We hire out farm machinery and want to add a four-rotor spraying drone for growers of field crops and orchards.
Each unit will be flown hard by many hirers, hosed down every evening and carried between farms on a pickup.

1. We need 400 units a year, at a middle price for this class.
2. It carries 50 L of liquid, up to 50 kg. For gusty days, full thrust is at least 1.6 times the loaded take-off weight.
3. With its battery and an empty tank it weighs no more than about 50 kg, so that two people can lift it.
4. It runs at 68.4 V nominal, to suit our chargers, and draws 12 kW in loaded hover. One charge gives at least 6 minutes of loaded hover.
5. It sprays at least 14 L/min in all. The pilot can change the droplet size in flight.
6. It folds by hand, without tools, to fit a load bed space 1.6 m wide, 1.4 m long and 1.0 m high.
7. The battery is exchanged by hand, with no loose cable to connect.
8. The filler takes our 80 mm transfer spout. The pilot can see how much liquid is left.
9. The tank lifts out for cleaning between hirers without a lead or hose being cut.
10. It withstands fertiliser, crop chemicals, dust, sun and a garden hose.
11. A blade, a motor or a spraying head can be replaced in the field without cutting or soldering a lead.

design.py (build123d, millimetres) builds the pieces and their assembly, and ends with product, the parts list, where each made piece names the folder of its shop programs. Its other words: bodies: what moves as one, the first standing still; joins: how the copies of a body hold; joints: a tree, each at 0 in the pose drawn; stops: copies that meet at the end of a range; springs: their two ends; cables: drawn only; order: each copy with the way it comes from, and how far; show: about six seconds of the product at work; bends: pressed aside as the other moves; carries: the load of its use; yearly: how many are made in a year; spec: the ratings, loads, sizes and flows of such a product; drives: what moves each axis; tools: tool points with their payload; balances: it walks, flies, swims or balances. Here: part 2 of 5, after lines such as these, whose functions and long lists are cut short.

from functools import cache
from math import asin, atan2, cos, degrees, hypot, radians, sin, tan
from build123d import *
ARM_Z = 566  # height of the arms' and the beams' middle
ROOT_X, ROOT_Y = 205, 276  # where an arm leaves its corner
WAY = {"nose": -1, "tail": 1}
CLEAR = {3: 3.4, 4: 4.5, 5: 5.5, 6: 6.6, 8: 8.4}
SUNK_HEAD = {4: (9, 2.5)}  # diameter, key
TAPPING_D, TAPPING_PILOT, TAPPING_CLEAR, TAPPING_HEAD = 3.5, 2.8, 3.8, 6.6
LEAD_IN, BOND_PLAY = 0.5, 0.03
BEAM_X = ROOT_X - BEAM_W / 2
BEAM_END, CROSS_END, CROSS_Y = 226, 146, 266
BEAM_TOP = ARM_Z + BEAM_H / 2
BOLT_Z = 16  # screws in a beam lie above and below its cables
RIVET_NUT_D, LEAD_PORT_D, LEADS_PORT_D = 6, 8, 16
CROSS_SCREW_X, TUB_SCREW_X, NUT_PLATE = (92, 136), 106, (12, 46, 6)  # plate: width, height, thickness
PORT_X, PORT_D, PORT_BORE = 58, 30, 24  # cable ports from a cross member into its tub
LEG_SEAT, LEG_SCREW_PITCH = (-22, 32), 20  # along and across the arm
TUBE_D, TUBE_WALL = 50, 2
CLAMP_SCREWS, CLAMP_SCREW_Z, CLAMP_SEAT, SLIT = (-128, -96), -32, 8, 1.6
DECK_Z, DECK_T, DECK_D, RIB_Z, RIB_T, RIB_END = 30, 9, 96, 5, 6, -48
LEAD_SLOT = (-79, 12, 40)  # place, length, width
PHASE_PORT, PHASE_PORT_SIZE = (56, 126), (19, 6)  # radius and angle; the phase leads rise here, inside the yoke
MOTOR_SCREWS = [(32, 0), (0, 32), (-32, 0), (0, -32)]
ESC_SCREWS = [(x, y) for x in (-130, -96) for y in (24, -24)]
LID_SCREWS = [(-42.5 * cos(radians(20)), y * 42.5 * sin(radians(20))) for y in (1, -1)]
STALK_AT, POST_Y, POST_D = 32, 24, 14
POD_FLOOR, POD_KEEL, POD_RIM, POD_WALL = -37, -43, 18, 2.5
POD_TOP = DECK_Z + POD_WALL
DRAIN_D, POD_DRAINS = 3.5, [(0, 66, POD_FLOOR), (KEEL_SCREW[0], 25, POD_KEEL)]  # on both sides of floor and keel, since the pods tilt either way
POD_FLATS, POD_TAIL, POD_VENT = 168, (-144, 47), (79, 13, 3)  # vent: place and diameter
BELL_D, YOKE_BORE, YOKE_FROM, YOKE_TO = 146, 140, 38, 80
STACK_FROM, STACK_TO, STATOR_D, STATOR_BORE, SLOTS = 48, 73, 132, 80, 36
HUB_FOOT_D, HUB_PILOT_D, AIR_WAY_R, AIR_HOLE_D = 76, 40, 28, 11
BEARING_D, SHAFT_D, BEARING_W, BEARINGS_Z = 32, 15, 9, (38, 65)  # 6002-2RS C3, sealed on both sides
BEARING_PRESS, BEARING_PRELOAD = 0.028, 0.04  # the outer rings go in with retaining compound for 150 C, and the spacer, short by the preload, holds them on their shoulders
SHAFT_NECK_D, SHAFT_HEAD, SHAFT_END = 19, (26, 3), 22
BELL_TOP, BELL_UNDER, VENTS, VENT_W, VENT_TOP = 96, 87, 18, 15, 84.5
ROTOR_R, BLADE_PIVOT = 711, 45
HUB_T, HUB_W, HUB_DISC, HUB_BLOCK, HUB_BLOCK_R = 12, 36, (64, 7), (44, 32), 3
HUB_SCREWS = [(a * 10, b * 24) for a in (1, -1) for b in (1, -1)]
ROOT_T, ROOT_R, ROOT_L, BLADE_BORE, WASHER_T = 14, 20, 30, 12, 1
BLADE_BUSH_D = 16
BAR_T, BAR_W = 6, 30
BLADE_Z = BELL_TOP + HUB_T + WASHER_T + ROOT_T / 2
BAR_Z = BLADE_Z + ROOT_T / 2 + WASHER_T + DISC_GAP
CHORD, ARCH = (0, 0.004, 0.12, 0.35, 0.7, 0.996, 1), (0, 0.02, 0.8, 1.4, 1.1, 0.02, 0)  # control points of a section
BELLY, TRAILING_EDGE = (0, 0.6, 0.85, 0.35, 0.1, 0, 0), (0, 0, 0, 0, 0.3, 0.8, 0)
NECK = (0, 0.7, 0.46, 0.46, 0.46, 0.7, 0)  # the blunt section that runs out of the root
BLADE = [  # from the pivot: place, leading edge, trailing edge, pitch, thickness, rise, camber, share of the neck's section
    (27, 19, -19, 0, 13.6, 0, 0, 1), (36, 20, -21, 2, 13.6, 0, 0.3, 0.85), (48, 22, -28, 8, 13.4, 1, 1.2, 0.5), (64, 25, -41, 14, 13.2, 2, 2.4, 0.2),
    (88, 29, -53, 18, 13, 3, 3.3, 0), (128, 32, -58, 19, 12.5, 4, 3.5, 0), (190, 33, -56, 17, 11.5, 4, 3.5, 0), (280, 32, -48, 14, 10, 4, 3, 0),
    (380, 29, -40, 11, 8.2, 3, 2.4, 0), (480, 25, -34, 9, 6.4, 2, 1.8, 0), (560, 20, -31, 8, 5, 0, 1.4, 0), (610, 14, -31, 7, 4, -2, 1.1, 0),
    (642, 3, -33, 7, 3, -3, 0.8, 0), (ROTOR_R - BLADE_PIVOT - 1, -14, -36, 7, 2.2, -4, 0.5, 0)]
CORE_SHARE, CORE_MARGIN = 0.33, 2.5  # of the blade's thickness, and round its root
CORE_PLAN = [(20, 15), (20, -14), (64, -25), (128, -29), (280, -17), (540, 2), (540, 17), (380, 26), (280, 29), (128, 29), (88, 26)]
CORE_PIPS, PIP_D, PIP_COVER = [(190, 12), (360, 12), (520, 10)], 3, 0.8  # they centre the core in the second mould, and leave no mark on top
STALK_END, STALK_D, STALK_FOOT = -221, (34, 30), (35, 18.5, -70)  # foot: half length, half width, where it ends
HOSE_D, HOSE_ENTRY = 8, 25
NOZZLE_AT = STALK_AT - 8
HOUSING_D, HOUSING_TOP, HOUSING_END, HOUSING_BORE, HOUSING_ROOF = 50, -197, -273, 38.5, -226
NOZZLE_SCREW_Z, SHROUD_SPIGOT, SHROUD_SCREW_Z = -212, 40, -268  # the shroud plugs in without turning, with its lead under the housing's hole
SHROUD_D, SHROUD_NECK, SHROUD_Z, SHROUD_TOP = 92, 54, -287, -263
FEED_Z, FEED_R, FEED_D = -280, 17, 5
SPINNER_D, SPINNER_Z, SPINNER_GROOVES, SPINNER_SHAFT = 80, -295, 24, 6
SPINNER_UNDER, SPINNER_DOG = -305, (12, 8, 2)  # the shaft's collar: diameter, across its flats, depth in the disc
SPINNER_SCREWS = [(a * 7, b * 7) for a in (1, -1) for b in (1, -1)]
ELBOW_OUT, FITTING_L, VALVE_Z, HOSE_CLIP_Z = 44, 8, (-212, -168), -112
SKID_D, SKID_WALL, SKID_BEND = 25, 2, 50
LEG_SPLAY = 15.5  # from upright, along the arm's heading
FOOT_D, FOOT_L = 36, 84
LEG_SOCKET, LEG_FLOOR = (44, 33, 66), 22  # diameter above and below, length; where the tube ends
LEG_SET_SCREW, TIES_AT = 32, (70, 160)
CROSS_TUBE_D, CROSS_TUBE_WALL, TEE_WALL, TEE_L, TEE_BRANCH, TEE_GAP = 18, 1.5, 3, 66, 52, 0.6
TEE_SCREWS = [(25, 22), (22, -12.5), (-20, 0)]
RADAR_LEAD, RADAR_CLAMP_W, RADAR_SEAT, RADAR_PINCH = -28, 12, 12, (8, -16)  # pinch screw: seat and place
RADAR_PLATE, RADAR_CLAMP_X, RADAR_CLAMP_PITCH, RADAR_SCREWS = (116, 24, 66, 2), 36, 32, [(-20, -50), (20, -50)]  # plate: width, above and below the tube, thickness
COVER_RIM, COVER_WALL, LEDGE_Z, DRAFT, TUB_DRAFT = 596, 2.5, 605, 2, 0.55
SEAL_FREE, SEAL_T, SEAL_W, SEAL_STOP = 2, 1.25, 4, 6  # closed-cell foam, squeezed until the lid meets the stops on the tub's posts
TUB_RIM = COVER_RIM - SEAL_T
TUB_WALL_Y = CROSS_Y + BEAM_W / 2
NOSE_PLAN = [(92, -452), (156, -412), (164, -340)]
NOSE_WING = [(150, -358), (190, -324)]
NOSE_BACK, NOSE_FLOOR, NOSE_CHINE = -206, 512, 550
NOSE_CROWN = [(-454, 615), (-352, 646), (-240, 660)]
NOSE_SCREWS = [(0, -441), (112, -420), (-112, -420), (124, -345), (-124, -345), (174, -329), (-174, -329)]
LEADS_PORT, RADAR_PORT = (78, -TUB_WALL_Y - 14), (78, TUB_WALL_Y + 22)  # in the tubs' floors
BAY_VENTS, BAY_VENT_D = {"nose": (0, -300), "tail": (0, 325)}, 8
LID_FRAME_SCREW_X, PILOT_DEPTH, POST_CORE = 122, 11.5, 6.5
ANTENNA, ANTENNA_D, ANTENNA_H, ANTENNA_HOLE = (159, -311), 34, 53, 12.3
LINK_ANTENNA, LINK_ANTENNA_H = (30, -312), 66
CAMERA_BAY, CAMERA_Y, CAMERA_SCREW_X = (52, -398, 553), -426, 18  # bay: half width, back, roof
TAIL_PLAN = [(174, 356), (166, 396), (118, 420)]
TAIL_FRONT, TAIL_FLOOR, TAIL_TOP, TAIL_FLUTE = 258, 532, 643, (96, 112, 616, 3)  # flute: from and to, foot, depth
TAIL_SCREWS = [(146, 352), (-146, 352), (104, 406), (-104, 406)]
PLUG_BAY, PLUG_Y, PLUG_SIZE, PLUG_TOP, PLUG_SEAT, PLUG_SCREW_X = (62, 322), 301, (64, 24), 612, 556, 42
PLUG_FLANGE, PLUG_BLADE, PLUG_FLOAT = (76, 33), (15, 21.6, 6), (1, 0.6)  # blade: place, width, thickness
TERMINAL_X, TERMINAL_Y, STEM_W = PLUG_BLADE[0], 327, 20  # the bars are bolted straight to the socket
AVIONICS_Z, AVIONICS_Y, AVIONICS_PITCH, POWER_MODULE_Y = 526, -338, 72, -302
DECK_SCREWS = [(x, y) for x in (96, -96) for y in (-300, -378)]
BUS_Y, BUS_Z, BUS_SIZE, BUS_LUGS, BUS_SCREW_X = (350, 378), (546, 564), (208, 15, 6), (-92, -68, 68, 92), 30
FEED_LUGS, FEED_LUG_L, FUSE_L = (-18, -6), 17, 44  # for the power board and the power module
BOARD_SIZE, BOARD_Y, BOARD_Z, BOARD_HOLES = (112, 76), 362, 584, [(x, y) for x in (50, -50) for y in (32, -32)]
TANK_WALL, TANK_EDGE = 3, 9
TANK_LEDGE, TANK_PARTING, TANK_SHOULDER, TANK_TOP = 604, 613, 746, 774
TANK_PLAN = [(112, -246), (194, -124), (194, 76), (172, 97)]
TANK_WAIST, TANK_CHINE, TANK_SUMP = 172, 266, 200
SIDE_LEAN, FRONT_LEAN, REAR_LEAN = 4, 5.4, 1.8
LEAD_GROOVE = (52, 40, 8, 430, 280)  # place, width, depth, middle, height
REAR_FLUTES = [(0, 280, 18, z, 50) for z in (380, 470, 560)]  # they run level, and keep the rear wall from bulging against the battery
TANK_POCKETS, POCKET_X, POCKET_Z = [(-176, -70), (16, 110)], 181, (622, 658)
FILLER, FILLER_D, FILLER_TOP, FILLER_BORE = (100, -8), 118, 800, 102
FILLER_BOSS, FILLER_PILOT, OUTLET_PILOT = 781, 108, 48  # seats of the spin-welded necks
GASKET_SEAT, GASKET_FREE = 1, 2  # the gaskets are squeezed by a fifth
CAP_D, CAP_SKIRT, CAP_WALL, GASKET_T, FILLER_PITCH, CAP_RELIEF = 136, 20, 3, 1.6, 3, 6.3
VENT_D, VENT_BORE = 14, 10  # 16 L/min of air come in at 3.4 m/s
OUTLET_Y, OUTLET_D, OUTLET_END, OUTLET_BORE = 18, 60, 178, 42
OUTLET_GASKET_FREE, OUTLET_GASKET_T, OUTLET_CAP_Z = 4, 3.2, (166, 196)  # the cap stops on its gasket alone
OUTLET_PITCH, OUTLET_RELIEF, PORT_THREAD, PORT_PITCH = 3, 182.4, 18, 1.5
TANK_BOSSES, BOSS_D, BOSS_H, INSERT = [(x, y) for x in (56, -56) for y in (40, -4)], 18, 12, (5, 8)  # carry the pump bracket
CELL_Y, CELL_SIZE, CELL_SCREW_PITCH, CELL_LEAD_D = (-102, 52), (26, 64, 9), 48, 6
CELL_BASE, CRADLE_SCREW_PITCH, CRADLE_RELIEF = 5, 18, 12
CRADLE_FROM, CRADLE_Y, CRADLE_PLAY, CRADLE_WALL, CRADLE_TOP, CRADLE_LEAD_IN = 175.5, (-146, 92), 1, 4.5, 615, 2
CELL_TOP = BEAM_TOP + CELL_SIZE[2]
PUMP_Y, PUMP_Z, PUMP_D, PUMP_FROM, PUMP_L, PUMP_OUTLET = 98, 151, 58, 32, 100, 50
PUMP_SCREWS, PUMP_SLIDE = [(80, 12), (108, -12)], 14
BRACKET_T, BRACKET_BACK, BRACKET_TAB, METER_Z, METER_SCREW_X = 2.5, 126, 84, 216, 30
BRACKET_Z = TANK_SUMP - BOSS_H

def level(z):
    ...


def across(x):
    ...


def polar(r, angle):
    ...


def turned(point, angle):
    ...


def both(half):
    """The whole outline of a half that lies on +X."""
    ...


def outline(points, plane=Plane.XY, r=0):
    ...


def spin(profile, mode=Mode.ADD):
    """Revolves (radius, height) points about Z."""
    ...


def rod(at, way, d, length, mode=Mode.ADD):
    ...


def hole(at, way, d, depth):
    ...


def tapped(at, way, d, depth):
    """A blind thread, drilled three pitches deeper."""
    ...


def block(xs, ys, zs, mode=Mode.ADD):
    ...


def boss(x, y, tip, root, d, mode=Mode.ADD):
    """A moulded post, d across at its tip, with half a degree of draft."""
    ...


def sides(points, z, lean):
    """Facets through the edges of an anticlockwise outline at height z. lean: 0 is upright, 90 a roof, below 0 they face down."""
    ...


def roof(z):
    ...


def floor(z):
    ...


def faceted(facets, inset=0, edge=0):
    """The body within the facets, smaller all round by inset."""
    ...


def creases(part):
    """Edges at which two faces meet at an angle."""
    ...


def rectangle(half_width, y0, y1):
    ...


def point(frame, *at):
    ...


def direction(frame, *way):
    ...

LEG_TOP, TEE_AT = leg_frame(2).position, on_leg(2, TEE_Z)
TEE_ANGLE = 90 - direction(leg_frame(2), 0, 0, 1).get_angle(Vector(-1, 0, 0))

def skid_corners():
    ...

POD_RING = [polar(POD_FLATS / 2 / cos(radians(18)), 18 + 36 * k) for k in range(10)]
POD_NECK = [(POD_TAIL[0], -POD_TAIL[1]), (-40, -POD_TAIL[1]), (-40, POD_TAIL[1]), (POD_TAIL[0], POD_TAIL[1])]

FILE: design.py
@cache
def pod_lid_body(inset=0):
    ends = floor(POD_RIM - 20) + roof(POD_TOP)
    with BuildPart() as body:
        add(faceted(sides(POD_RING, POD_RIM, DRAFT) + sides(POD_RING, POD_RIM + 3, 36) + ends, inset))
        add(faceted(sides(POD_NECK, POD_RIM, [8, DRAFT, 8, DRAFT]) + ends, inset))
        split(bisect_by=level(POD_RIM), keep=Keep.TOP)
    return body.part


def make_pod_lid():
    with BuildPart() as lid:
        add(pod_lid_body())
        add(pod_lid_body(POD_WALL), mode=Mode.SUBTRACT)
        hole((POD_TAIL[0] - 1, 0, 0), (1, 0, 0), TUBE_D + 1, 6)
        with BuildSketch(level(DECK_Z)):
            Circle(HUB_FOOT_D / 2 + 0.5)
            with Locations((LEAD_SLOT[0] - 1, 0)):
                SlotOverall(LEAD_SLOT[2], LEAD_SLOT[1] - 2, rotation=90)
            with Locations(polar(*PHASE_PORT)):
                SlotOverall(*PHASE_PORT_SIZE, rotation=PHASE_PORT[1] + 90)
            with Locations(*ESC_SCREWS):
                Circle(CLEAR[4] / 2)
            with Locations(*LID_SCREWS):
                Circle(CLEAR[3] / 2)
        extrude(amount=POD_WALL, mode=Mode.SUBTRACT)
        for k in range(-3, 4):  # two vents in each free facet of the rim
            for way in (1, -1):
                hole((*turned((POD_VENT[0], way * POD_VENT[1]), 36 * k), POD_RIM), (0, 0, 1), POD_VENT[2], POD_TOP)
    return lid.part


def stator_hub_profile():
    seat, foot, top = (BEARING_D - BEARING_PRESS) / 2, HUB_FOOT_D / 2, BEARINGS_Z[1] + BEARING_W
    stator, pilot = STATOR_BORE / 2 - 0.02, HUB_PILOT_D / 2 - 0.02
    return [(seat + LEAD_IN, DECK_Z - 2), (pilot - LEAD_IN, DECK_Z - 2), (pilot, DECK_Z - 2 + LEAD_IN), (pilot, DECK_Z), (foot, DECK_Z), (foot, STACK_FROM - 3), (stator + 2, STACK_FROM - 3),
            (stator + 2, STACK_FROM), (stator, STACK_FROM), (stator, top - LEAD_IN), (stator - LEAD_IN, top), (seat + LEAD_IN, top), (seat, top - LEAD_IN), (seat, BEARINGS_Z[1]),
            (seat - 1.5, BEARINGS_Z[1]), (seat - 1.5, BEARINGS_Z[0] + BEARING_W), (seat, BEARINGS_Z[0] + BEARING_W), (seat, DECK_Z - 2 + LEAD_IN)]


def make_stator_hub():
    with BuildPart() as hub:
        spin(stator_hub_profile())
        with BuildSketch(level(DECK_Z)):  # air ways between the spokes
            for k in range(len(MOTOR_SCREWS)):
                with BuildLine(mode=Mode.PRIVATE) as middle:
                    CenterArc((0, 0), AIR_WAY_R, 90 * k + 26, 38)
                SlotArc(middle.line.edge(), 14)
        extrude(amount=STACK_TO, mode=Mode.SUBTRACT)
        for x, y in MOTOR_SCREWS:
            tapped((x, y, DECK_Z), (0, 0, 1), 5, 12)
    return hub.part


SHAFT_PRESS, HEAD_PLAY = 0.05, 0.08


def rotor_shaft_profile(grinding=0):
    neck, seat, (head, head_t) = (SHAFT_NECK_D + SHAFT_PRESS) / 2 + grinding, SHAFT_D / 2 + grinding, SHAFT_HEAD
    start, top, pilot = BEARINGS_Z[0] + 0.6, BEARINGS_Z[1] + BEARING_W, (head - HEAD_PLAY) / 2
    return [(0, SHAFT_END), (5.3, SHAFT_END), (6, SHAFT_END + 0.7), (6, start - 2), (5.2, start - 2), (5.2, start), (SHAFT_D / 2 - LEAD_IN, start), (seat, start + LEAD_IN + grinding), (seat, top),
            (neck - 0.3 - grinding, top), (neck, top + 1), (neck, BELL_TOP), (pilot + grinding, BELL_TOP),
            (pilot + grinding, BELL_TOP + head_t - LEAD_IN - grinding), (pilot - LEAD_IN, BELL_TOP + head_t), (0, BELL_TOP + head_t)]


def make_rotor_shaft():
    with BuildPart() as shaft:  # M12 x 1 below the bearings
        spin(rotor_shaft_profile())
    return shaft.part


def ring(outside, bore, z0, z1):
    with BuildPart() as body:
        spin([(bore / 2, z0), (outside / 2, z0), (outside / 2, z1), (bore / 2, z1)])
    return body.part


def make_bearing_spacer():
    return ring(SHAFT_NECK_D, SHAFT_D + 0.2, BEARINGS_Z[0] + BEARING_W + BEARING_PRELOAD / 2, BEARINGS_Z[1] - BEARING_PRELOAD / 2)


def make_rotor_yoke():
    return ring(BELL_D, YOKE_BORE, YOKE_FROM, YOKE_TO)


def bell_profile():
    r, spigot, bore = BELL_D / 2, YOKE_BORE / 2 - 0.03, SHAFT_NECK_D / 2
    return [(bore, BELL_UNDER), (34, BELL_UNDER), (spigot - 3.5, VENT_TOP + 0.5), (spigot - 3.5, YOKE_TO - 5), (spigot - LEAD_IN, YOKE_TO - 5), (spigot, YOKE_TO - 5 + LEAD_IN), (spigot, YOKE_TO),
            (r, YOKE_TO), (r, BELL_UNDER), (r - 1.5, BELL_UNDER + 1.5), (36, BELL_TOP - 2), (HUB_DISC[0] / 2 + 1, BELL_TOP), (bore + LEAD_IN, BELL_TOP), (bore, BELL_TOP - LEAD_IN)]


def make_bell_cap():
    with BuildPart() as cap:
        spin(bell_profile())
        with BuildSketch(level(VENT_TOP)):
            with PolarLocations(YOKE_BORE / 2, VENTS):
                Rectangle(14, VENT_W)
        extrude(amount=-12, mode=Mode.SUBTRACT)
        for x, y in HUB_SCREWS:
            hole((x, y, BELL_TOP), (0, 0, -1), 5, BELL_TOP - BELL_UNDER)
    return cap.part


# ======== Propeller ========
def make_blade_hub():
    with BuildPart() as hub:
        with BuildSketch(level(BELL_TOP)) as base:
            SlotCenterToCenter(2 * BLADE_PIVOT, HUB_W)
            Circle(HUB_DISC[0] / 2)
            fillet([v for v in base.vertices() if abs(v.X) < HUB_DISC[0] / 2 and abs(abs(v.Y) - HUB_W / 2) < 0.01], 8)
        extrude(amount=HUB_DISC[1])
        with BuildSketch(level(BELL_TOP)):
            SlotCenterToCenter(2 * BLADE_PIVOT, HUB_W)
        extrude(amount=HUB_T)
        with BuildSketch(level(BELL_TOP + HUB_T)):  # carries the bar and ends the blades' fold
            RectangleRounded(*HUB_BLOCK, HUB_BLOCK_R)
            SlotOverall(HUB_BLOCK[0] - 10, HUB_BLOCK[1] - 10, mode=Mode.SUBTRACT)
        extrude(amount=BAR_Z - BELL_TOP - HUB_T)
        hole((0, 0, BELL_TOP), (0, 0, 1), SHAFT_HEAD[0], SHAFT_HEAD[1])
        for x, y in HUB_SCREWS:
            hole((x, y, BELL_TOP), (0, 0, 1), CLEAR[5], HUB_DISC[1])
        for x in (BLADE_PIVOT, -BLADE_PIVOT):
            hole((x, 0, BELL_TOP), (0, 0, 1), 8, HUB_T)
    return hub.part


def make_blade_bar():
    with BuildPart() as bar:
        with BuildSketch(level(BAR_Z)):
            SlotCenterToCenter(2 * BLADE_PIVOT, BAR_W)
        extrude(amount=BAR_T)
        chamfer(bar.edges().group_by(Axis.Z)[-1], 1.5)
        with BuildSketch(level(BAR_Z + BAR_T)):
            SlotOverall(2 * BLADE_PIVOT - 22, 14)
        extrude(amount=-1.5, mode=Mode.SUBTRACT)
        for x in (BLADE_PIVOT, -BLADE_PIVOT):
            hole((x, 0, BAR_Z), (0, 0, 1), CLEAR[8], BAR_T)
    return bar.part


def make_blade_sleeve():
    return ring(BLADE_BORE - 0.1, CLEAR[8] - 0.2, -ROOT_T / 2 - WASHER_T, BAR_Z - BLADE_Z)


def make_blade_washer():
    return ring(BAR_W, BLADE_BORE + 0.2, 0, WASHER_T)


def airfoil(x, lead, trail, pitch, thick, rise, camber, blunt, share=1):
    """A cambered section across the blade, or that share of its thickness."""
    ys = [lead + (trail - lead) * c for c in CHORD]
    halves = [blunt * thick * neck + (1 - blunt) * (thick * belly + edge) for neck, belly, edge in zip(NECK, BELLY, TRAILING_EDGE)]
    curves = [Edge.make_bezier(*[(x, y, rise + y * tan(radians(pitch)) + camber * arch + way * share * half) for y, arch, half in zip(ys, ARCH, halves)][::way]) for way in (1, -1)]
    return Face(Wire(curves))


@cache
def blade_skin(share=1):
    return loft([airfoil(*row, share) for row in BLADE], mode=Mode.PRIVATE)


def root_outline(inset=0):
    r, end = ROOT_R - inset, ROOT_L - inset
    with BuildSketch() as root:
        with BuildLine():
            eye = CenterArc((0, 0), r, 90, 180)
            Polyline(eye @ 1, (end, -r), (end, r), eye @ 0)
        make_face()
    return root.sketch


@cache
def blade_body():
    """About its pivot, for a rotor that turns anticlockwise. It is solid, for stiffness in twist, and pulls 8 kN at 2600 rpm."""
    with BuildPart() as body:
        add(blade_skin())
        extrude(root_outline(), amount=ROOT_T / 2, both=True, taper=0.6)
        hole((0, 0, -ROOT_T / 2), (0, 0, 1), BLADE_BUSH_D - 0.04, ROOT_T)
    return body.part


@cache
def core_with_pips():
    with BuildPart() as core:
        add(blade_skin(CORE_SHARE))
        extrude(outline(CORE_PLAN), 2 * ROOT_T, both=True, mode=Mode.INTERSECT)
        extrude(root_outline(CORE_MARGIN), CORE_SHARE * ROOT_T / 2 + 0.1, both=True)
        for x, y in CORE_PIPS:
            under, top = sorted(hit.Z for hit, normal in blade_skin().find_intersection_points(Axis((x, y, 0), (0, 0, 1))))
            for tip in (under - 1, top - PIP_COVER):
                boss(x, y, tip, (under + top) / 2, PIP_D)
    return core.part


def make_blade_core():
    with BuildPart() as core:
        add(core_with_pips())
        add(blade_body(), mode=Mode.INTERSECT)
    return core.part


def make_blade():
    """The second shot, of the same nylon, fuses with the core."""
    with BuildPart() as blade:
        add(blade_body())
        add(core_with_pips(), mode=Mode.SUBTRACT)
    return blade.part


def make_clockwise_core():
    with BuildPart() as core:
        add(mirror(make_blade_core(), Plane.XZ, mode=Mode.PRIVATE))
    return core.part


def make_clockwise_blade():
    with BuildPart() as blade:
        add(mirror(make_blade(), Plane.XZ, mode=Mode.PRIVATE))
    return blade.part


def blade_stop():
    """The fold at which the root's flank meets the hub's block."""
    x, y = HUB_BLOCK[0] / 2 - HUB_BLOCK_R - BLADE_PIVOT, HUB_BLOCK[1] / 2 - HUB_BLOCK_R
    return degrees(atan2(y, x) - asin((ROOT_R + HUB_BLOCK_R) / hypot(x, y)))


# ======== Nozzle: Z as in the pod ========
@cache
def stalk_body(inset=0):
    long, wide, neck = STALK_FOOT
    with BuildPart() as body:
        with BuildSketch(level(POD_FLOOR)):
            Ellipse(long - inset * 1.2, wide - inset)
        with BuildSketch(level(neck)):
            Ellipse(STALK_D[0] / 2 - inset + 0.01, STALK_D[0] / 2 - inset)
        loft()
        spin([(0, neck + 2), (STALK_D[0] / 2 - inset + 0.05, neck + 2), (STALK_D[1] / 2 - inset, STALK_END), (0, STALK_END)])
    return body.part


def stalk_skin():
    with BuildPart() as skin:
        add(stalk_body())
        with BuildSketch(level(POD_FLOOR)):
            Circle(STALK_FOOT[0] + 0.5)
        extrude(amount=-4, taper=DRAFT)
    return skin.part


def stalk_blank():
    with BuildPart() as stalk:
        add(stalk_skin())
        add(stalk_body(POD_WALL), mode=Mode.SUBTRACT)
        for y in (POST_Y, -POST_Y):
            hole((0, y, POD_FLOOR), (0, 0, -1), CLEAR[5], 4)
        boss(HOSE_ENTRY, 0, STALK_FOOT[2], POD_FLOOR, HOSE_D + 1, Mode.SUBTRACT)
    return stalk.part


def make_stalk():
    with BuildPart() as stalk:
        add(stalk_blank())
        hole((0, -STALK_D[0], NOZZLE_SCREW_Z), (0, 1, 0), CLEAR[4], 2 * STALK_D[0])
    return stalk.part


def housing_profile():
    r = HOUSING_D / 2
    return [(0, HOUSING_TOP), (r - 4, HOUSING_TOP), (r - 1.5, HOUSING_TOP - 2), (r, HOUSING_TOP - 6), (r, HOUSING_ROOF - 18), (r - 2, HOUSING_ROOF - 26), (r - 2, HOUSING_END),
            (SHROUD_SPIGOT / 2 + LEAD_IN, HOUSING_END), (SHROUD_SPIGOT / 2, HOUSING_END + LEAD_IN), (SHROUD_SPIGOT / 2, SHROUD_TOP + 1), (HOUSING_BORE / 2, SHROUD_TOP + 1), (HOUSING_BORE / 2, HOUSING_ROOF), (0, HOUSING_ROOF)]


def make_nozzle_housing():
    x = STALK_AT - NOZZLE_AT
    with BuildPart() as housing:
        spin(housing_profile())
        hole((x, 0, HOUSING_TOP), (0, 0, -1), STALK_D[1] + 0.6, HOUSING_TOP - STALK_END)
        hole((x, 0, STALK_END), (0, 0, -1), 12, STALK_END - HOUSING_ROOF)
        hole((x, 0, NOZZLE_SCREW_Z), (0, -1, 0), CLEAR[4], HOUSING_D)
        hole((x, -19, NOZZLE_SCREW_Z), (0, -1, 0), 8, HOUSING_D)
        hole((x, 0, NOZZLE_SCREW_Z), (0, 1, 0), 4, HOUSING_D)
        hole((0, -HOUSING_D / 2, SHROUD_SCREW_Z), (0, 1, 0), CLEAR[3], HOUSING_D)
    return housing.part


def shroud_profile():
    r, spigot, neck = SHROUD_D / 2, SHROUD_SPIGOT / 2 - 0.04, SHROUD_NECK / 2
    return [(6, SHROUD_TOP), (spigot - 1, SHROUD_TOP), (spigot, SHROUD_TOP - 1), (spigot, HOUSING_END),
            (neck - 1, HOUSING_END), (neck, HOUSING_END - 1), (neck, SHROUD_Z), (neck + 4, SHROUD_Z - 1), (r - 1, SHROUD_Z - 4), (r, SHROUD_Z - 5), (r, SHROUD_Z - 7.5),
            (r - 3, SHROUD_Z - 7.5), (r - 4, SHROUD_Z - 6), (neck, SHROUD_Z - 4), (6, SHROUD_Z - 4)]


def make_nozzle_shroud():
    """It carries the spinner's motor, and gives that motor's heat to the liquid on its way to the disc."""
    with BuildPart() as shroud:
        spin(shroud_profile())
        for x, y in SPINNER_SCREWS:
            hole((x, y, SHROUD_TOP), (0, 0, -1), CLEAR[3], 40)
            hole((x, y, SHROUD_TOP - 6), (0, 0, -1), 6, 40)
        for way in (1, -1):
            tapped((0, way * SHROUD_SPIGOT / 2, SHROUD_SCREW_Z), (0, -way, 0), 3, 7)
        hole((FEED_R, 0, FEED_Z + FEED_D / 2), (0, 0, -1), FEED_D, 20)
        hole((-FEED_R, 0, SHROUD_TOP), (0, 0, -1), DRAIN_D, 40)  # drains the stalk and the motor's room on to the disc
        hole((SHROUD_NECK / 2, 0, FEED_Z), (-1, 0, 0), 10, 8)  # M10 x 1 for the feed fitting
        hole((SHROUD_NECK / 2, 0, FEED_Z), (-1, 0, 0), 9, 12)
    return shroud.part


def spinner_profile():
    r, bore = SPINNER_D / 2, SPINNER_SHAFT / 2 + 0.05
    return [(bore, SPINNER_Z - 4), (FEED_R + 3, SPINNER_Z - 4), (FEED_R + 6, SPINNER_Z), (r, SPINNER_Z), (r, SPINNER_Z - 3), (FEED_R + 6, SPINNER_UNDER), (bore, SPINNER_UNDER)]


def make_spinner():
    """The spraying disc: liquid falls in its well and leaves by the grooves."""
    with BuildPart() as disc:
        spin(spinner_profile())
        with BuildSketch(level(SPINNER_Z)):
            with PolarLocations((SPINNER_D / 2 + FEED_R + 4) / 2, SPINNER_GROOVES):
                Rectangle(SPINNER_D / 2 - FEED_R, 2)
        extrude(amount=-1.2, mode=Mode.SUBTRACT)
        with BuildSketch(level(SPINNER_Z - 4)):  # the flats of the shaft's collar drive it here
            RectangleRounded(SPINNER_DOG[0] + 3, SPINNER_DOG[1] + 0.1, 2.2)
        extrude(amount=-SPINNER_DOG[2], mode=Mode.SUBTRACT)
    return disc.part


def make_nozzle_hose():
    return ring(HOSE_D, HOSE_D - 2, FEED_Z + 8, VALVE_Z[0] + 10)


# ======== Landing gear ========
def make_skid():
    corners = skid_corners()
    with BuildPart() as skid:
        with BuildLine() as path:
            FilletPolyline(*corners, radius=SKID_BEND)
        with BuildSketch(Plane(corners[0], z_dir=corners[1] - corners[0])):
            Circle(SKID_D / 2)
            Circle(SKID_D / 2 - SKID_WALL, mode=Mode.SUBTRACT)
        sweep(path=path.line)
    return skid.part


def make_foot():
    return ring(FOOT_D, SKID_D, -FOOT_L / 2, FOOT_L / 2)


def leg_socket_profile():
    top, low, length = LEG_SOCKET
    bore = SKID_D / 2 + 0.1
    return [(0, 7), (top / 2, 7), (top / 2, -10), (low / 2, -42), (low / 2, 1 - length), (low / 2 - 1, -length), (bore + LEAD_IN, -length), (bore, LEAD_IN - length), (bore, -LEG_FLOOR), (0, -LEG_FLOOR)]


def make_leg_socket():
    seat = Rot(0, LEG_SPLAY, 0)
    with BuildPart() as socket:
        spin(leg_socket_profile())
        split(bisect_by=Plane(seat), keep=Keep.BOTTOM)
        for way in (1, -1):
            tapped(point(seat, way * LEG_SCREW_PITCH / 2, 0, 0), direction(seat, 0, 0, -1), 6, 11)
        hole((0, 0, -LEG_SET_SCREW), (-1, 0, 0), 5, LEG_SOCKET[0])
    return socket.part


def make_cross_tube():
    half = TEE_AT.X - SKID_D / 2 - 4
    with BuildPart() as tube:
        rod((-half, 0, 0), (1, 0, 0), CROSS_TUBE_D, 2 * half)
        hole((-half, 0, 0), (1, 0, 0), CROSS_TUBE_D - 2 * CROSS_TUBE_WALL, 2 * half)
    return tube.part


def tee_tubes():
    with BuildPart() as tubes:
        rod((0, -TEE_L, 0), (0, 1, 0), SKID_D, 2 * TEE_L)
        rod((0, 0, 0), polar(1, TEE_ANGLE), CROSS_TUBE_D, TEE_L)
    return tubes.part


def tee_half(way, bore):
    """Half of the clamp that joins a cross tube to a leg; it lies on that side of Z = 0."""
    branch = Vector(*polar(1, TEE_ANGLE))
    with BuildPart() as half:
        rod((0, -TEE_L / 2 + 4, 0), (0, 1, 0), SKID_D + 2 * TEE_WALL, TEE_L)
        rod((0, 0, 0), branch, CROSS_TUBE_D + 2 * TEE_WALL, TEE_BRANCH)
        web = [(0, -26), (26, -18), tuple(branch * (TEE_BRANCH - 4))[:2], (29, 27), (0, 35), (-26, 6), (-26, -6)]
        extrude(outline(web, r=4), TEE_GAP / 2 + TEE_WALL, dir=(0, 0, way))
        for x, y in TEE_SCREWS:
            boss(x, y, way * 8, 0, 7.6)
            hole((x, y, 0), (0, 0, way), bore, 20)
        add(tee_tubes(), mode=Mode.SUBTRACT)
        split(bisect_by=level(way * TEE_GAP / 2), keep=Keep.TOP if way > 0 else Keep.BOTTOM)
    return half.part


def make_tee_cap():
    return tee_half(1, TAPPING_CLEAR)


def make_tee_base():
    return tee_half(-1, TAPPING_PILOT)


def make_radar_plate():
    width, above, below, thick = RADAR_PLATE
    with BuildPart() as plate:
        with BuildSketch():
            add(outline(both([(width / 2 - 14, -below), (width / 2, -below + 16), (width / 2, 0), (RADAR_CLAMP_X + 10, above), (RADAR_CLAMP_X - 10, above), (RADAR_CLAMP_X - 16, 10)]), r=4))
            with Locations(*[(x, y * RADAR_CLAMP_PITCH / 2) for x in (RADAR_CLAMP_X, -RADAR_CLAMP_X) for y in (1, -1)], *RADAR_SCREWS):
                Circle(CLEAR[4] / 2, mode=Mode.SUBTRACT)
            with Locations((0, RADAR_LEAD)):
                Circle(5, mode=Mode.SUBTRACT)
        extrude(amount=thick)
    return plate.part


def make_radar_clamp():
    """A slit collar on the cross tube, with a seat for the radar plate."""
    (ear, pinch), half = RADAR_PINCH, RADAR_CLAMP_PITCH / 2 + 5
    with BuildPart() as clamp:
        with BuildSketch(across(-RADAR_CLAMP_W / 2)):
            add(outline(both([(ear, pinch - 6), (ear, pinch + 6), (half, 0), (half, RADAR_SEAT)]), r=3.5))
            Circle((CROSS_TUBE_D + 0.05) / 2, mode=Mode.SUBTRACT)
            with Locations((0, pinch)):
                Rectangle(SLIT, -2 * pinch, mode=Mode.SUBTRACT)
        extrude(amount=RADAR_CLAMP_W)
        hole((0, 0, pinch), (0, 1, 0), CLEAR[4], ear)
        hole((0, 0, pinch), (0, -1, 0), 4, ear)
        for y in (1, -1):
            hole((0, y * RADAR_CLAMP_PITCH / 2, RADAR_SEAT), (0, 0, -1), 4, 2 * RADAR_SEAT)
    return clamp.part


# ======== Covers, drawn in place ========
def cover_screws(points, seat=COVER_RIM):
    """A lid's wells: the screws' heads lie 3 above the seat."""
    for x, y in points:
        boss(x, y, seat + 3, 700, TAPPING_HEAD + 0.6, Mode.SUBTRACT)
        hole((x, y, seat), (0, 0, 1), TAPPING_CLEAR, 3)


def posts(points, tip, root, d, within):
    """Bosses that stand on the inside of a shell."""
    with BuildPart() as group:
        for x, y in points:
            boss(x, y, tip, root, d)
        add(within, mode=Mode.INTERSECT)
    return group.part


TUB_PLANS = {"nose": [both([*NOSE_PLAN, (126, -TUB_WALL_Y)]), both([*NOSE_WING, (NOSE_WING[-1][0], -316), (143, -TUB_WALL_Y)])], "tail": [both([(126, TUB_WALL_Y), *TAIL_PLAN])]}
COVER_SCREWS = {"nose": NOSE_SCREWS, "tail": TAIL_SCREWS}


def seal_rib(end, within):
    """Where a lid overhangs its tub, this rib comes down on the seal."""
    with BuildPart() as rib:
        for lean, inset, mode in ((-0.55, 0.6, Mode.ADD), (0.55, 2.2, Mode.SUBTRACT)):
            for plan in TUB_PLANS[end]:
                add(faceted(sides(plan, COVER_RIM, lean) + floor(COVER_RIM - 20) + roof(700), inset), mode=mode)
        add(within, mode=Mode.INTERSECT)
    return rib.part


def cover_seal(end):
    """It runs round the tub's rim, with an eye round each screw."""
    with BuildPart() as seal:
        with BuildSketch() as band:
            for plan in TUB_PLANS[end]:
                add(outline(plan))
            rim = band.wire()
            offset(amount=-SEAL_W, kind=Kind.INTERSECTION, mode=Mode.SUBTRACT)
            for x, y in COVER_SCREWS[end]:
                bridge = rim.closest_points(Vertex(x, y, 0))[0] - Vector(x, y)
                with Locations(Pos(x, y) * Rot(0, 0, degrees(atan2(bridge.Y, bridge.X)))):
                    Rectangle(bridge.length - 1, SEAL_W, align=(Align.MIN, Align.CENTER))
                    Circle(SEAL_STOP / 2 + 3.3)
                    Circle(SEAL_STOP / 2 + 0.2, mode=Mode.SUBTRACT)
        extrude(amount=SEAL_FREE)
    return seal.part


def make_nose_seal():
    return cover_seal("nose")


def make_tail_seal():
    return cover_seal("tail")


def make_socket_seal():
    with BuildPart() as seal:
        with BuildSketch():
            RectangleRounded(*PLUG_FLANGE, 8)
            RectangleRounded(*PLUG_SIZE, 4, mode=Mode.SUBTRACT)
        extrude(amount=SEAL_FREE)
    return seal.part


def frame_screws(end):
    return [(side * LID_FRAME_SCREW_X, WAY[end] * CROSS_Y) for side in (1, -1)]


@cache
def nose_lid_body(inset=0):
    under = floor(COVER_RIM - 20)
    main = both([*NOSE_PLAN, (NOSE_PLAN[-1][0], NOSE_BACK)])
    wing = both([*NOSE_WING, (NOSE_WING[-1][0], NOSE_BACK)])
    shoulder = both([(118, -470), (141, -316), (158, NOSE_BACK + 10)])
    ridge = both([(91, -470), (104, NOSE_BACK + 10)])
    slope = sides(rectangle(300, -440, 0), 613, [None, None, None, 85])
    with BuildPart() as crown:
        with BuildSketch(across(-150)):
            with BuildLine():
                arc = ThreePointArc(*[(y, z - inset) for y, z in NOSE_CROWN])
                Polyline(arc @ 1, (NOSE_CROWN[-1][0], COVER_RIM - 20), (NOSE_CROWN[0][0], COVER_RIM - 20), arc @ 0)
            make_face()
        extrude(amount=300)
        add(faceted(sides(ridge, 640, [16, None, 16, None]) + sides(main, COVER_RIM, DRAFT) + under + roof(700), inset), mode=Mode.INTERSECT)
    with BuildPart() as body:
        add(faceted(sides(main, COVER_RIM, DRAFT) + under + roof(LEDGE_Z), inset))
        add(faceted(sides(wing, COVER_RIM, DRAFT) + under + roof(LEDGE_Z), inset))
        add(faceted(sides(main, COVER_RIM, DRAFT) + sides(shoulder, LEDGE_Z, [20, 20, None, 20, 20, None]) + slope + under, inset))
        add(crown.part)
        add(faceted(sides(both(TANK_PLAN), COVER_RIM, -1) + floor(500) + roof(800), -4 - inset), mode=Mode.SUBTRACT)  # room for the tank
        split(bisect_by=level(COVER_RIM), keep=Keep.TOP)
    return body.part


def make_nose_lid():
    with BuildPart() as lid:
        add(nose_lid_body())
        add(nose_lid_body(COVER_WALL), mode=Mode.SUBTRACT)
        add(seal_rib("nose", nose_lid_body(1)))
        add(posts(NOSE_SCREWS, COVER_RIM, 700, 11, nose_lid_body(1)))
        for x, y in frame_screws("nose"):
            boss(x, y, BEAM_TOP, 626.5, 11)
        cover_screws(NOSE_SCREWS)
        cover_screws(frame_screws("nose"), BEAM_TOP)
        for side in (1, -1):
            hole((side * ANTENNA[0], ANTENNA[1], COVER_RIM), (0, 0, 1), ANTENNA_HOLE, 20)
    return lid.part


def tub_wall(end, inset):
    """The wall that lies on the cross member: upright outside, drafted inside."""
    lean = radians(TUB_DRAFT if inset else 0)
    return [(Vector(0, WAY[end] * TUB_WALL_Y, COVER_RIM), Vector(0, -WAY[end] * cos(lean), -sin(lean)))]


def tub_ports(end):
    """Place and diameter of the holes toward the cross member."""
    holes = [(PORT_X, 0, PORT_D), (TUB_SCREW_X, BOLT_Z, CLEAR[4]), (TUB_SCREW_X, -BOLT_Z, CLEAR[4])]
    return [((side * x, WAY[end] * TUB_WALL_Y, ARM_Z + z), d) for side in (1, -1) for x, z, d in holes]


BOARD_SCREWS = [(x, BOARD_Y + y) for x, y in BOARD_HOLES]
BUS_SCREWS = [(side * BUS_SCREW_X, y) for y in BUS_Y for side in (1, -1)]
PLUG_SCREWS = [(side * PLUG_SCREW_X, PLUG_Y) for side in (1, -1)]
TUB_POSTS = {  # places, top, and whether they are tall enough to be cored from below
    "nose": [(NOSE_SCREWS, TUB_RIM, True), (DECK_SCREWS, AVIONICS_Z, False)],
    "tail": [(TAIL_SCREWS, TUB_RIM, True), (BOARD_SCREWS, BOARD_Z, True), (BUS_SCREWS[:2], BUS_Z[0], False), (BUS_SCREWS[2:], BUS_Z[1], True), (PLUG_SCREWS, PLUG_SEAT, True)]}


def post_cores(end):
    with BuildPart() as cores:
        for points, top, cored in TUB_POSTS[end]:
            for x, y in points * cored:
                boss(x, y, top - PILOT_DEPTH - 2, 400, POST_CORE)
    return cores.part


def cover_tub(end, body):
    with BuildPart() as shell:
        add(body())
        add(body(COVER_WALL), mode=Mode.SUBTRACT)
        for points, top, cored in TUB_POSTS[end]:
            add(posts(points, top, 500, POST_CORE + 3.5 if cored else 2 * TAPPING_D, body(1)))
            for x, y in points:
                hole((x, y, top), (0, 0, -1), TAPPING_PILOT, PILOT_DEPTH)
        for x, y in COVER_SCREWS[end]:
            boss(x, y, COVER_RIM, TUB_RIM, SEAL_STOP)
            hole((x, y, COVER_RIM), (0, 0, -1), TAPPING_PILOT, SEAL_T)
        add(post_cores(end), mode=Mode.SUBTRACT)
        for at, d in tub_ports(end):
            hole(at, (0, WAY[end], 0), d, 5)
        hole((*BAY_VENTS[end], body().bounding_box().min.Z), (0, 0, 1), BAY_VENT_D, COVER_WALL)
    return shell.part


@cache
def nose_tub_body(inset=0):
    top, (main, wing) = roof(COVER_RIM + 20), TUB_PLANS["nose"]
    half, back, bay = CAMERA_BAY
    with BuildPart() as body:
        add(faceted(sides(main, COVER_RIM, [-DRAFT] * 3 + [None] + [-DRAFT] * 4) + sides(main, NOSE_CHINE, [-24, -24, -DRAFT, None, -DRAFT, -24, -24, -24])
                    + tub_wall("nose", inset) + floor(NOSE_FLOOR) + top, inset))
        add(faceted(sides(wing, COVER_RIM, [-1] * 3 + [None] + [-1] * 4) + sides(wing, NOSE_CHINE + 6, [None, None, -48, None, -48, None, None, None])  # it slopes away over the legs' sockets
                    + tub_wall("nose", inset) + floor(NOSE_FLOOR + 16) + top, inset))
        add(faceted(sides(rectangle(half, -500, back), bay, [38, 6, 38, 6]) + floor(480) + roof(bay), -inset), mode=Mode.SUBTRACT)
        split(bisect_by=level(TUB_RIM), keep=Keep.BOTTOM)
    return body.part


def make_nose_tub():
    with BuildPart() as tub:
        add(cover_tub("nose", nose_tub_body))
        for side in (1, -1):
            hole((side * CAMERA_SCREW_X, CAMERA_Y, CAMERA_BAY[2]), (0, 0, 1), CLEAR[3], COVER_WALL)
            hole((side * LINK_ANTENNA[0], LINK_ANTENNA[1], NOSE_FLOOR), (0, 0, 1), ANTENNA_HOLE, COVER_WALL)
        hole((0, CAMERA_Y + 8, CAMERA_BAY[2]), (0, 0, 1), 8, COVER_WALL)  # the camera's gasketed base covers it
        hole((*LEADS_PORT, NOSE_FLOOR), (0, 0, 1), LEADS_PORT_D, COVER_WALL)  # leads to the radar and the flow meter
    return tub.part

@cache
def tail_lid_body(inset=0):
    under = floor(COVER_RIM - 20)
    plan = both([(186, TAIL_FRONT), (186, 296), *TAIL_PLAN[1:]])
    walls = sides(plan, COVER_RIM, DRAFT)
    hump = both([(116, TAIL_FRONT - 20), (120, 384)])
    (half, back), (near, far, foot, depth) = PLUG_BAY, TAIL_FLUTE
    with BuildPart() as body:
        add(faceted(walls + sides(plan, LEDGE_Z, [72, 72, 50, 50, 50, 72, 72, 30]) + under + roof(LEDGE_Z + 16), inset))
        add(faceted(walls + sides(hump, TAIL_TOP, [42, 42, 42, None]) + under + roof(TAIL_TOP), inset))
        add(faceted(sides(rectangle(half, TAIL_FRONT - 20, back), LEDGE_Z, [-14, -4, -14, -4]) + floor(LEDGE_Z) + roof(700), -inset), mode=Mode.SUBTRACT)
        for side in (1, -1):
            x0, x1 = sorted((side * near, side * far))
            flute = [(x0, TAIL_FRONT - 20), (x1, TAIL_FRONT - 20), (x1, TAIL_FRONT + depth), (x0, TAIL_FRONT + depth)]
            add(faceted(sides(flute, foot, -DRAFT) + floor(foot) + roof(700), -inset), mode=Mode.SUBTRACT)
        split(bisect_by=level(COVER_RIM), keep=Keep.TOP)
    return body.part


def make_tail_lid():
    with BuildPart() as lid:
        add(tail_lid_body())
        add(tail_lid_body(COVER_WALL), mode=Mode.SUBTRACT)
        add(seal_rib("tail", tail_lid_body(1)))
        add(posts(TAIL_SCREWS, COVER_RIM, 700, 11, tail_lid_body(1)))
        add(posts(frame_screws("tail"), BEAM_TOP, 700, 11, tail_lid_body(1)))
        for x, y in frame_screws("tail"):
            boss(x, y, BEAM_TOP, COVER_RIM, 11)
        cover_screws(TAIL_SCREWS)
        cover_screws(frame_screws("tail"), BEAM_TOP)
        with BuildSketch(level(COVER_RIM)):
            with Locations((0, PLUG_Y)):
                RectangleRounded(PLUG_SIZE[0] + 1, PLUG_SIZE[1] + 1, 4.5)
        extrude(amount=20, mode=Mode.SUBTRACT)
    return lid.part


@cache
def tail_tub_body(inset=0):
    plan, = TUB_PLANS["tail"]
    with BuildPart() as body:
        add(faceted(sides(plan, COVER_RIM, [-DRAFT] * 7 + [None]) + sides(plan, 560, [None, -24, -24, -24, -24, -24, None, None]) + tub_wall("tail", inset)
                    + floor(TAIL_FLOOR) + roof(COVER_RIM + 20), inset))
        split(bisect_by=level(TUB_RIM), keep=Keep.BOTTOM)
    return body.part


def make_tail_tub():
    with BuildPart() as tub:
        add(cover_tub("tail", tail_tub_body))
        hole((*RADAR_PORT, TAIL_FLOOR), (0, 0, 1), LEAD_PORT_D, COVER_WALL)  # lead to the radar
    return tub.part


def make_nut_plate():
    """It is bedded in sealant on the inside of a tub's drafted wall, at Z = 0, and takes two tub screws."""
    width, high, thick = NUT_PLATE
    with BuildPart() as plate:
        block((-width / 2, width / 2), (-high / 2, high / 2), (0, thick))
        for y in (BOLT_Z, -BOLT_Z):
            hole((0, y, -1), Vector(0, 0, 1).rotate(Axis.X, TUB_DRAFT), 4, thick + 2)
    return plate.part


def make_avionics_deck():
    with BuildPart() as deck:
        with BuildSketch():
            with Locations((0, AVIONICS_Y)):
                RectangleRounded(214, 94, 6)
            with Locations(*DECK_SCREWS):
                Circle(TAPPING_CLEAR / 2, mode=Mode.SUBTRACT)
            with Locations(LEADS_PORT):
                Circle(10, mode=Mode.SUBTRACT)
        extrude(amount=2)
    return deck.part


def stemmed_bar(pole):
    """Its stem reaches the socket's terminal."""
    x, reach = TERMINAL_X * (1 if pole else -1), TERMINAL_Y - BUS_Y[pole]
    with BuildPart() as bar:
        with BuildSketch():
            RectangleRounded(*BUS_SIZE[:2], 3)
            with Locations((x, 0)):
                RectangleRounded(STEM_W, 9 - reach, 3, align=(Align.CENTER, Align.MAX))
            with Locations(*[(x, 0) for x in (*BUS_LUGS, *FEED_LUGS)]):
                Circle(2.5, mode=Mode.SUBTRACT)
            with Locations((BUS_SCREW_X, 0), (-BUS_SCREW_X, 0)):
                Circle(2, mode=Mode.SUBTRACT)
            with Locations((x, reach)):
                Circle(CLEAR[8] / 2, mode=Mode.SUBTRACT)
        extrude(amount=BUS_SIZE[2])
    return bar.part


def make_bus_bar():
    return stemmed_bar(0)


def make_return_bar():
    return stemmed_bar(1)


def make_power_board():
    with BuildPart() as board:  # lacquered against spray mist
        with BuildSketch():
            Rectangle(*BOARD_SIZE)
            with Locations(*BOARD_HOLES):
                Circle(3.7 / 2, mode=Mode.SUBTRACT)
        extrude(amount=1.6)
    return board.part


# ======== Tank, drawn in place ========
def flute(way, y, lean, x, width, depth, middle, height):
    """The facets of a groove in the tank's front or rear wall, which stands at y under the ledge."""
    wall = Plane((x, y - way * (TANK_LEDGE - middle) * tan(radians(lean)), middle), x_dir=(1, 0, 0), z_dir=(0, *polar(way, -way * lean))).location
    facets = [((0, 0, -depth), (0, 0, -1)), ((0, 0, 12), (0, 0, 1))]
    facets += [facet for k in (1, -1) for facet in (((k * width / 2, 0, 0), (k, 0, -0.7)), ((0, k * height / 2, 0), (0, k, -1)))]
    return [(point(wall, *at), direction(wall, *normal).normalized()) for at, normal in facets]


@cache
def tank_body(inset=0):
    plan = both(TANK_PLAN)
    (nose_x, nose_y), (side_x, _), _, (_, back_y) = TANK_PLAN
    waist = rectangle(TANK_WAIST, nose_y + 4, back_y - 4)
    keel = rectangle(144, -208, 80)
    upper = (sides(plan, TANK_PARTING, [1.5] * 7 + [1.5]) + sides(plan, TANK_SHOULDER, [42, 44, 44, 44, 44, 44, 42, None]) + sides(plan, 696, [None] * 7 + [40])
             + sides(rectangle(side_x, -214, 0), 734, [None, None, None, 62]) + floor(TANK_LEDGE) + roof(TANK_TOP))
    lower = (sides(waist, TANK_LEDGE, [-SIDE_LEAN, -REAR_LEAN, -SIDE_LEAN, -FRONT_LEAN]) + sides(both([(x - 5, y) for x, y in TANK_PLAN]), TANK_LEDGE, [-1, None, -2.5, None, -2.5, None, -1, None])
             + sides(keel, TANK_CHINE, [-46, -14, -46, -52]) + floor(TANK_SUMP) + roof(TANK_LEDGE + 22))
    channel = sides(rectangle(44, -300, 200), TANK_TOP - 12, -50) + floor(TANK_TOP - 12) + roof(820)
    with BuildPart() as body:
        add(faceted(upper, inset, TANK_EDGE))
        add(faceted(lower, inset, TANK_EDGE))
        fillet(creases(body.part), 3 + inset)
        add(faceted(channel, -inset, 8), mode=Mode.SUBTRACT)
        fillet(creases(body.part), TANK_EDGE - inset)
        for y0, y1 in TANK_POCKETS:  # the retainers reach into these
            for side in (1, -1):
                xs = sorted((side * POCKET_X, side * (side_x + 30)))
                pocket = [(xs[0], y0), (xs[1], y0), (xs[1], y1), (xs[0], y1)]
                add(faceted(sides(pocket, POCKET_Z[0], -1.5) + floor(POCKET_Z[0]) + roof(POCKET_Z[1]), -inset, 4), mode=Mode.SUBTRACT)
        for facets in (flute(-1, nose_y + 4, FRONT_LEAN, *LEAD_GROOVE), *[flute(1, back_y - 4, REAR_LEAN, *sizes) for sizes in REAR_FLUTES]):
            add(faceted(facets, -inset, 4), mode=Mode.SUBTRACT)
        fillet(creases(body.part), 6 - inset)
        rod((*FILLER, TANK_SHOULDER - 10), (0, 0, 1), FILLER_D - 2 * inset, FILLER_BOSS - TANK_SHOULDER + 10 - inset)
        if inset:
            fillet([edge for edge in creases(body.part) if TANK_SUMP - 1 < edge.center().Z < TANK_TOP + 1], inset)
    return body.part


def make_tank():
    with BuildPart() as tank:
        add(tank_body())
        add(tank_body(TANK_WALL), mode=Mode.SUBTRACT)
        hole((*FILLER, FILLER_BOSS), (0, 0, -1), FILLER_PILOT, TANK_WALL + 1)
        hole((0, OUTLET_Y, TANK_SUMP), (0, 0, 1), OUTLET_PILOT, TANK_WALL + 1)
    return tank.part


def neck_profile(d, pilot, bore, length):
    """A threaded neck, spin-welded on the tank at Z = 0, with its pilot in the wall."""
    r, small = d / 2, pilot / 2 - 0.05
    return [(bore / 2, -TANK_WALL), (small - LEAD_IN, -TANK_WALL), (small, LEAD_IN - TANK_WALL), (small, 0), (r, 0), (r, length), (bore / 2, length)]


FILLER_NECK = (FILLER_D, FILLER_PILOT, FILLER_BORE, FILLER_TOP - FILLER_BOSS)
OUTLET_NECK = (OUTLET_D, OUTLET_PILOT, OUTLET_BORE, TANK_SUMP - OUTLET_END)


def make_filler_neck():
    with BuildPart() as neck:
        spin(neck_profile(*FILLER_NECK))
    return neck.part


def make_outlet_neck():
    with BuildPart() as neck:
        spin(neck_profile(*OUTLET_NECK))
    return neck.part


def filler_cap_profile(moulded=False):
    """Z = 0 is the face that presses the gasket; the thread is cut in the moulded skirt."""
    r, bore, core = CAP_D / 2, FILLER_D / 2, (FILLER_D - FILLER_PITCH) / 2
    inside = [(core - 0.5, 0), (core - 0.2, -CAP_SKIRT)] if moulded else [(core, 0), (core, -GASKET_SEAT), (bore + 0.3, -GASKET_SEAT), (bore + 0.3, -CAP_RELIEF), (bore, -CAP_RELIEF), (bore, -CAP_SKIRT)]
    return [(VENT_D / 2, 0), *inside, (bore + 3.3, -CAP_SKIRT), (bore + 3.6, -1), (r, -1), (r - 0.1, CAP_WALL - 1), (r - 2, CAP_WALL), (VENT_D / 2, CAP_WALL)]


def make_filler_cap(moulded=False):
    with BuildPart() as cap:
        spin(filler_cap_profile(moulded))
        for k in range(4):  # grips
            with BuildSketch(level(CAP_WALL)):
                with Locations(Rot(0, 0, 90 * k + 80) * Pos(CAP_D / 2 - 16, 0)):
                    SlotOverall(26, 4.4)
            extrude(amount=9, taper=4)
    return cap.part


def make_filler_gasket():
    return ring(FILLER_D - FILLER_PITCH - 0.4, FILLER_BORE + 4, 0, GASKET_FREE)


def outlet_cap_profile():
    r, core, port, seat, (low, top) = OUTLET_D / 2, (OUTLET_D - OUTLET_PITCH) / 2, PORT_THREAD / 2, OUTLET_END - OUTLET_GASKET_T, OUTLET_CAP_Z
    return [(port, low), (r + 4, low), (r + 6, low + 2), (r + 6, top), (r, top), (r, OUTLET_RELIEF), (r + 0.5, OUTLET_RELIEF), (r + 0.5, seat + GASKET_SEAT), (core, seat + GASKET_SEAT), (core, seat), (port, seat)]


def make_outlet_cap():
    """It may stop at any angle, since the elbow swivels in its middle."""
    with BuildPart() as cap:
        spin(outlet_cap_profile())
    return cap.part


def tank_boss_profile():
    r, bore, depth = BOSS_D / 2, (INSERT[0] + 1) / 2, INSERT[1] + 1.5
    return [(bore, 0), (r - LEAD_IN, 0), (r, LEAD_IN), (r, BOSS_H), (0, BOSS_H), (0, depth), (bore, depth)]


def make_tank_boss():
    with BuildPart() as pad:
        spin(tank_boss_profile())
    return pad.part


CRADLE_SCREWS = [y + way * CRADLE_SCREW_PITCH / 2 for y in CELL_Y for way in (1, -1)]


def cradle_plan(by):
    """The tank's outline at its ledge, larger all round."""
    return offset(outline(both(TANK_PLAN), r=TANK_EDGE), by, mode=Mode.PRIVATE)


def make_right_cradle():
    """It lies on two load cells and bears the whole length of the tank's ledge; its wall goes round two corners, and so holds the tank both ways."""
    with BuildPart() as cradle:
        extrude(Pos(0, 0, CELL_TOP) * cradle_plan(CRADLE_PLAY + CRADLE_WALL), CRADLE_TOP - CELL_TOP, dir=(0, 0, 1))
        extrude(Pos(0, 0, TANK_LEDGE) * cradle_plan(CRADLE_PLAY), CRADLE_TOP - TANK_LEDGE, dir=(0, 0, 1), mode=Mode.SUBTRACT)
        chamfer(cradle.faces().sort_by(Axis.Z)[-1].inner_wires()[0].edges(), CRADLE_LEAD_IN)
        block((CRADLE_FROM, ROOT_X), CRADLE_Y, (CELL_TOP, CRADLE_TOP), Mode.INTERSECT)
        with Locations(*[(BEAM_X, y, TANK_LEDGE) for y in CRADLE_SCREWS]):
            CounterSinkHole(CLEAR[4] / 2, SUNK_HEAD[4][0] / 2, TANK_LEDGE - CELL_TOP, 90)
        for y in CRADLE_SCREWS:
            hole((BEAM_X, y, TANK_LEDGE), (0, 0, 1), CRADLE_RELIEF, CRADLE_TOP - TANK_LEDGE)  # room for the countersink
    return cradle.part


def make_left_cradle():
    with BuildPart() as cradle:
        add(mirror(make_right_cradle(), Plane.YZ, mode=Mode.PRIVATE))
    return cradle.part


def make_outlet_gasket():
    return ring(OUTLET_D - OUTLET_PITCH - 0.4, OUTLET_BORE + 4, 0, OUTLET_GASKET_FREE)


def bent_strip(points, thick, radius, plane, width):
    """A strip whose outer face follows the points, turning left, with that inside radius."""
    with BuildSketch(plane) as section:
        with BuildLine():
            FilletPolyline(*points, radius=radius + thick)
            offset(amount=thick, side=Side.LEFT)
        make_face()
    extrude(section.sketch, width / 2, both=True)


def make_pump_bracket():
    under = BRACKET_Z - BRACKET_T
    with BuildPart() as bracket:
        extrude(outline(both([(66, OUTLET_Y - 50), (122, PUMP_Y - 24), (122, BRACKET_BACK - 8)]), level(under), 5), BRACKET_T, dir=(0, 0, 1))
        bent_strip([(BRACKET_BACK - 10, under), (BRACKET_BACK + BRACKET_T, under), (BRACKET_BACK + BRACKET_T, METER_Z + 14)], BRACKET_T, BRACKET_T, Plane.YZ, BRACKET_TAB)
        with BuildSketch(level(under)):
            with Locations((0, OUTLET_Y)):
                Circle(OUTLET_D / 2 + 8)
            with Locations(*TANK_BOSSES):
                Circle(CLEAR[5] / 2)
            with Locations(*[(side * (PUMP_OUTLET + PUMP_SLIDE / 2), PUMP_Y) for side in (1, -1)]):
                SlotCenterToCenter(PUMP_SLIDE, 14)
        extrude(amount=BRACKET_T, mode=Mode.SUBTRACT)
        for side in (1, -1):
            hole((side * METER_SCREW_X, BRACKET_BACK, METER_Z), (0, 1, 0), CLEAR[4], BRACKET_T)
            for x, y in PUMP_SCREWS:
                hole((side * x, PUMP_Y + side * y, under), (0, 0, 1), CLEAR[4], BRACKET_T)
    return bracket.part
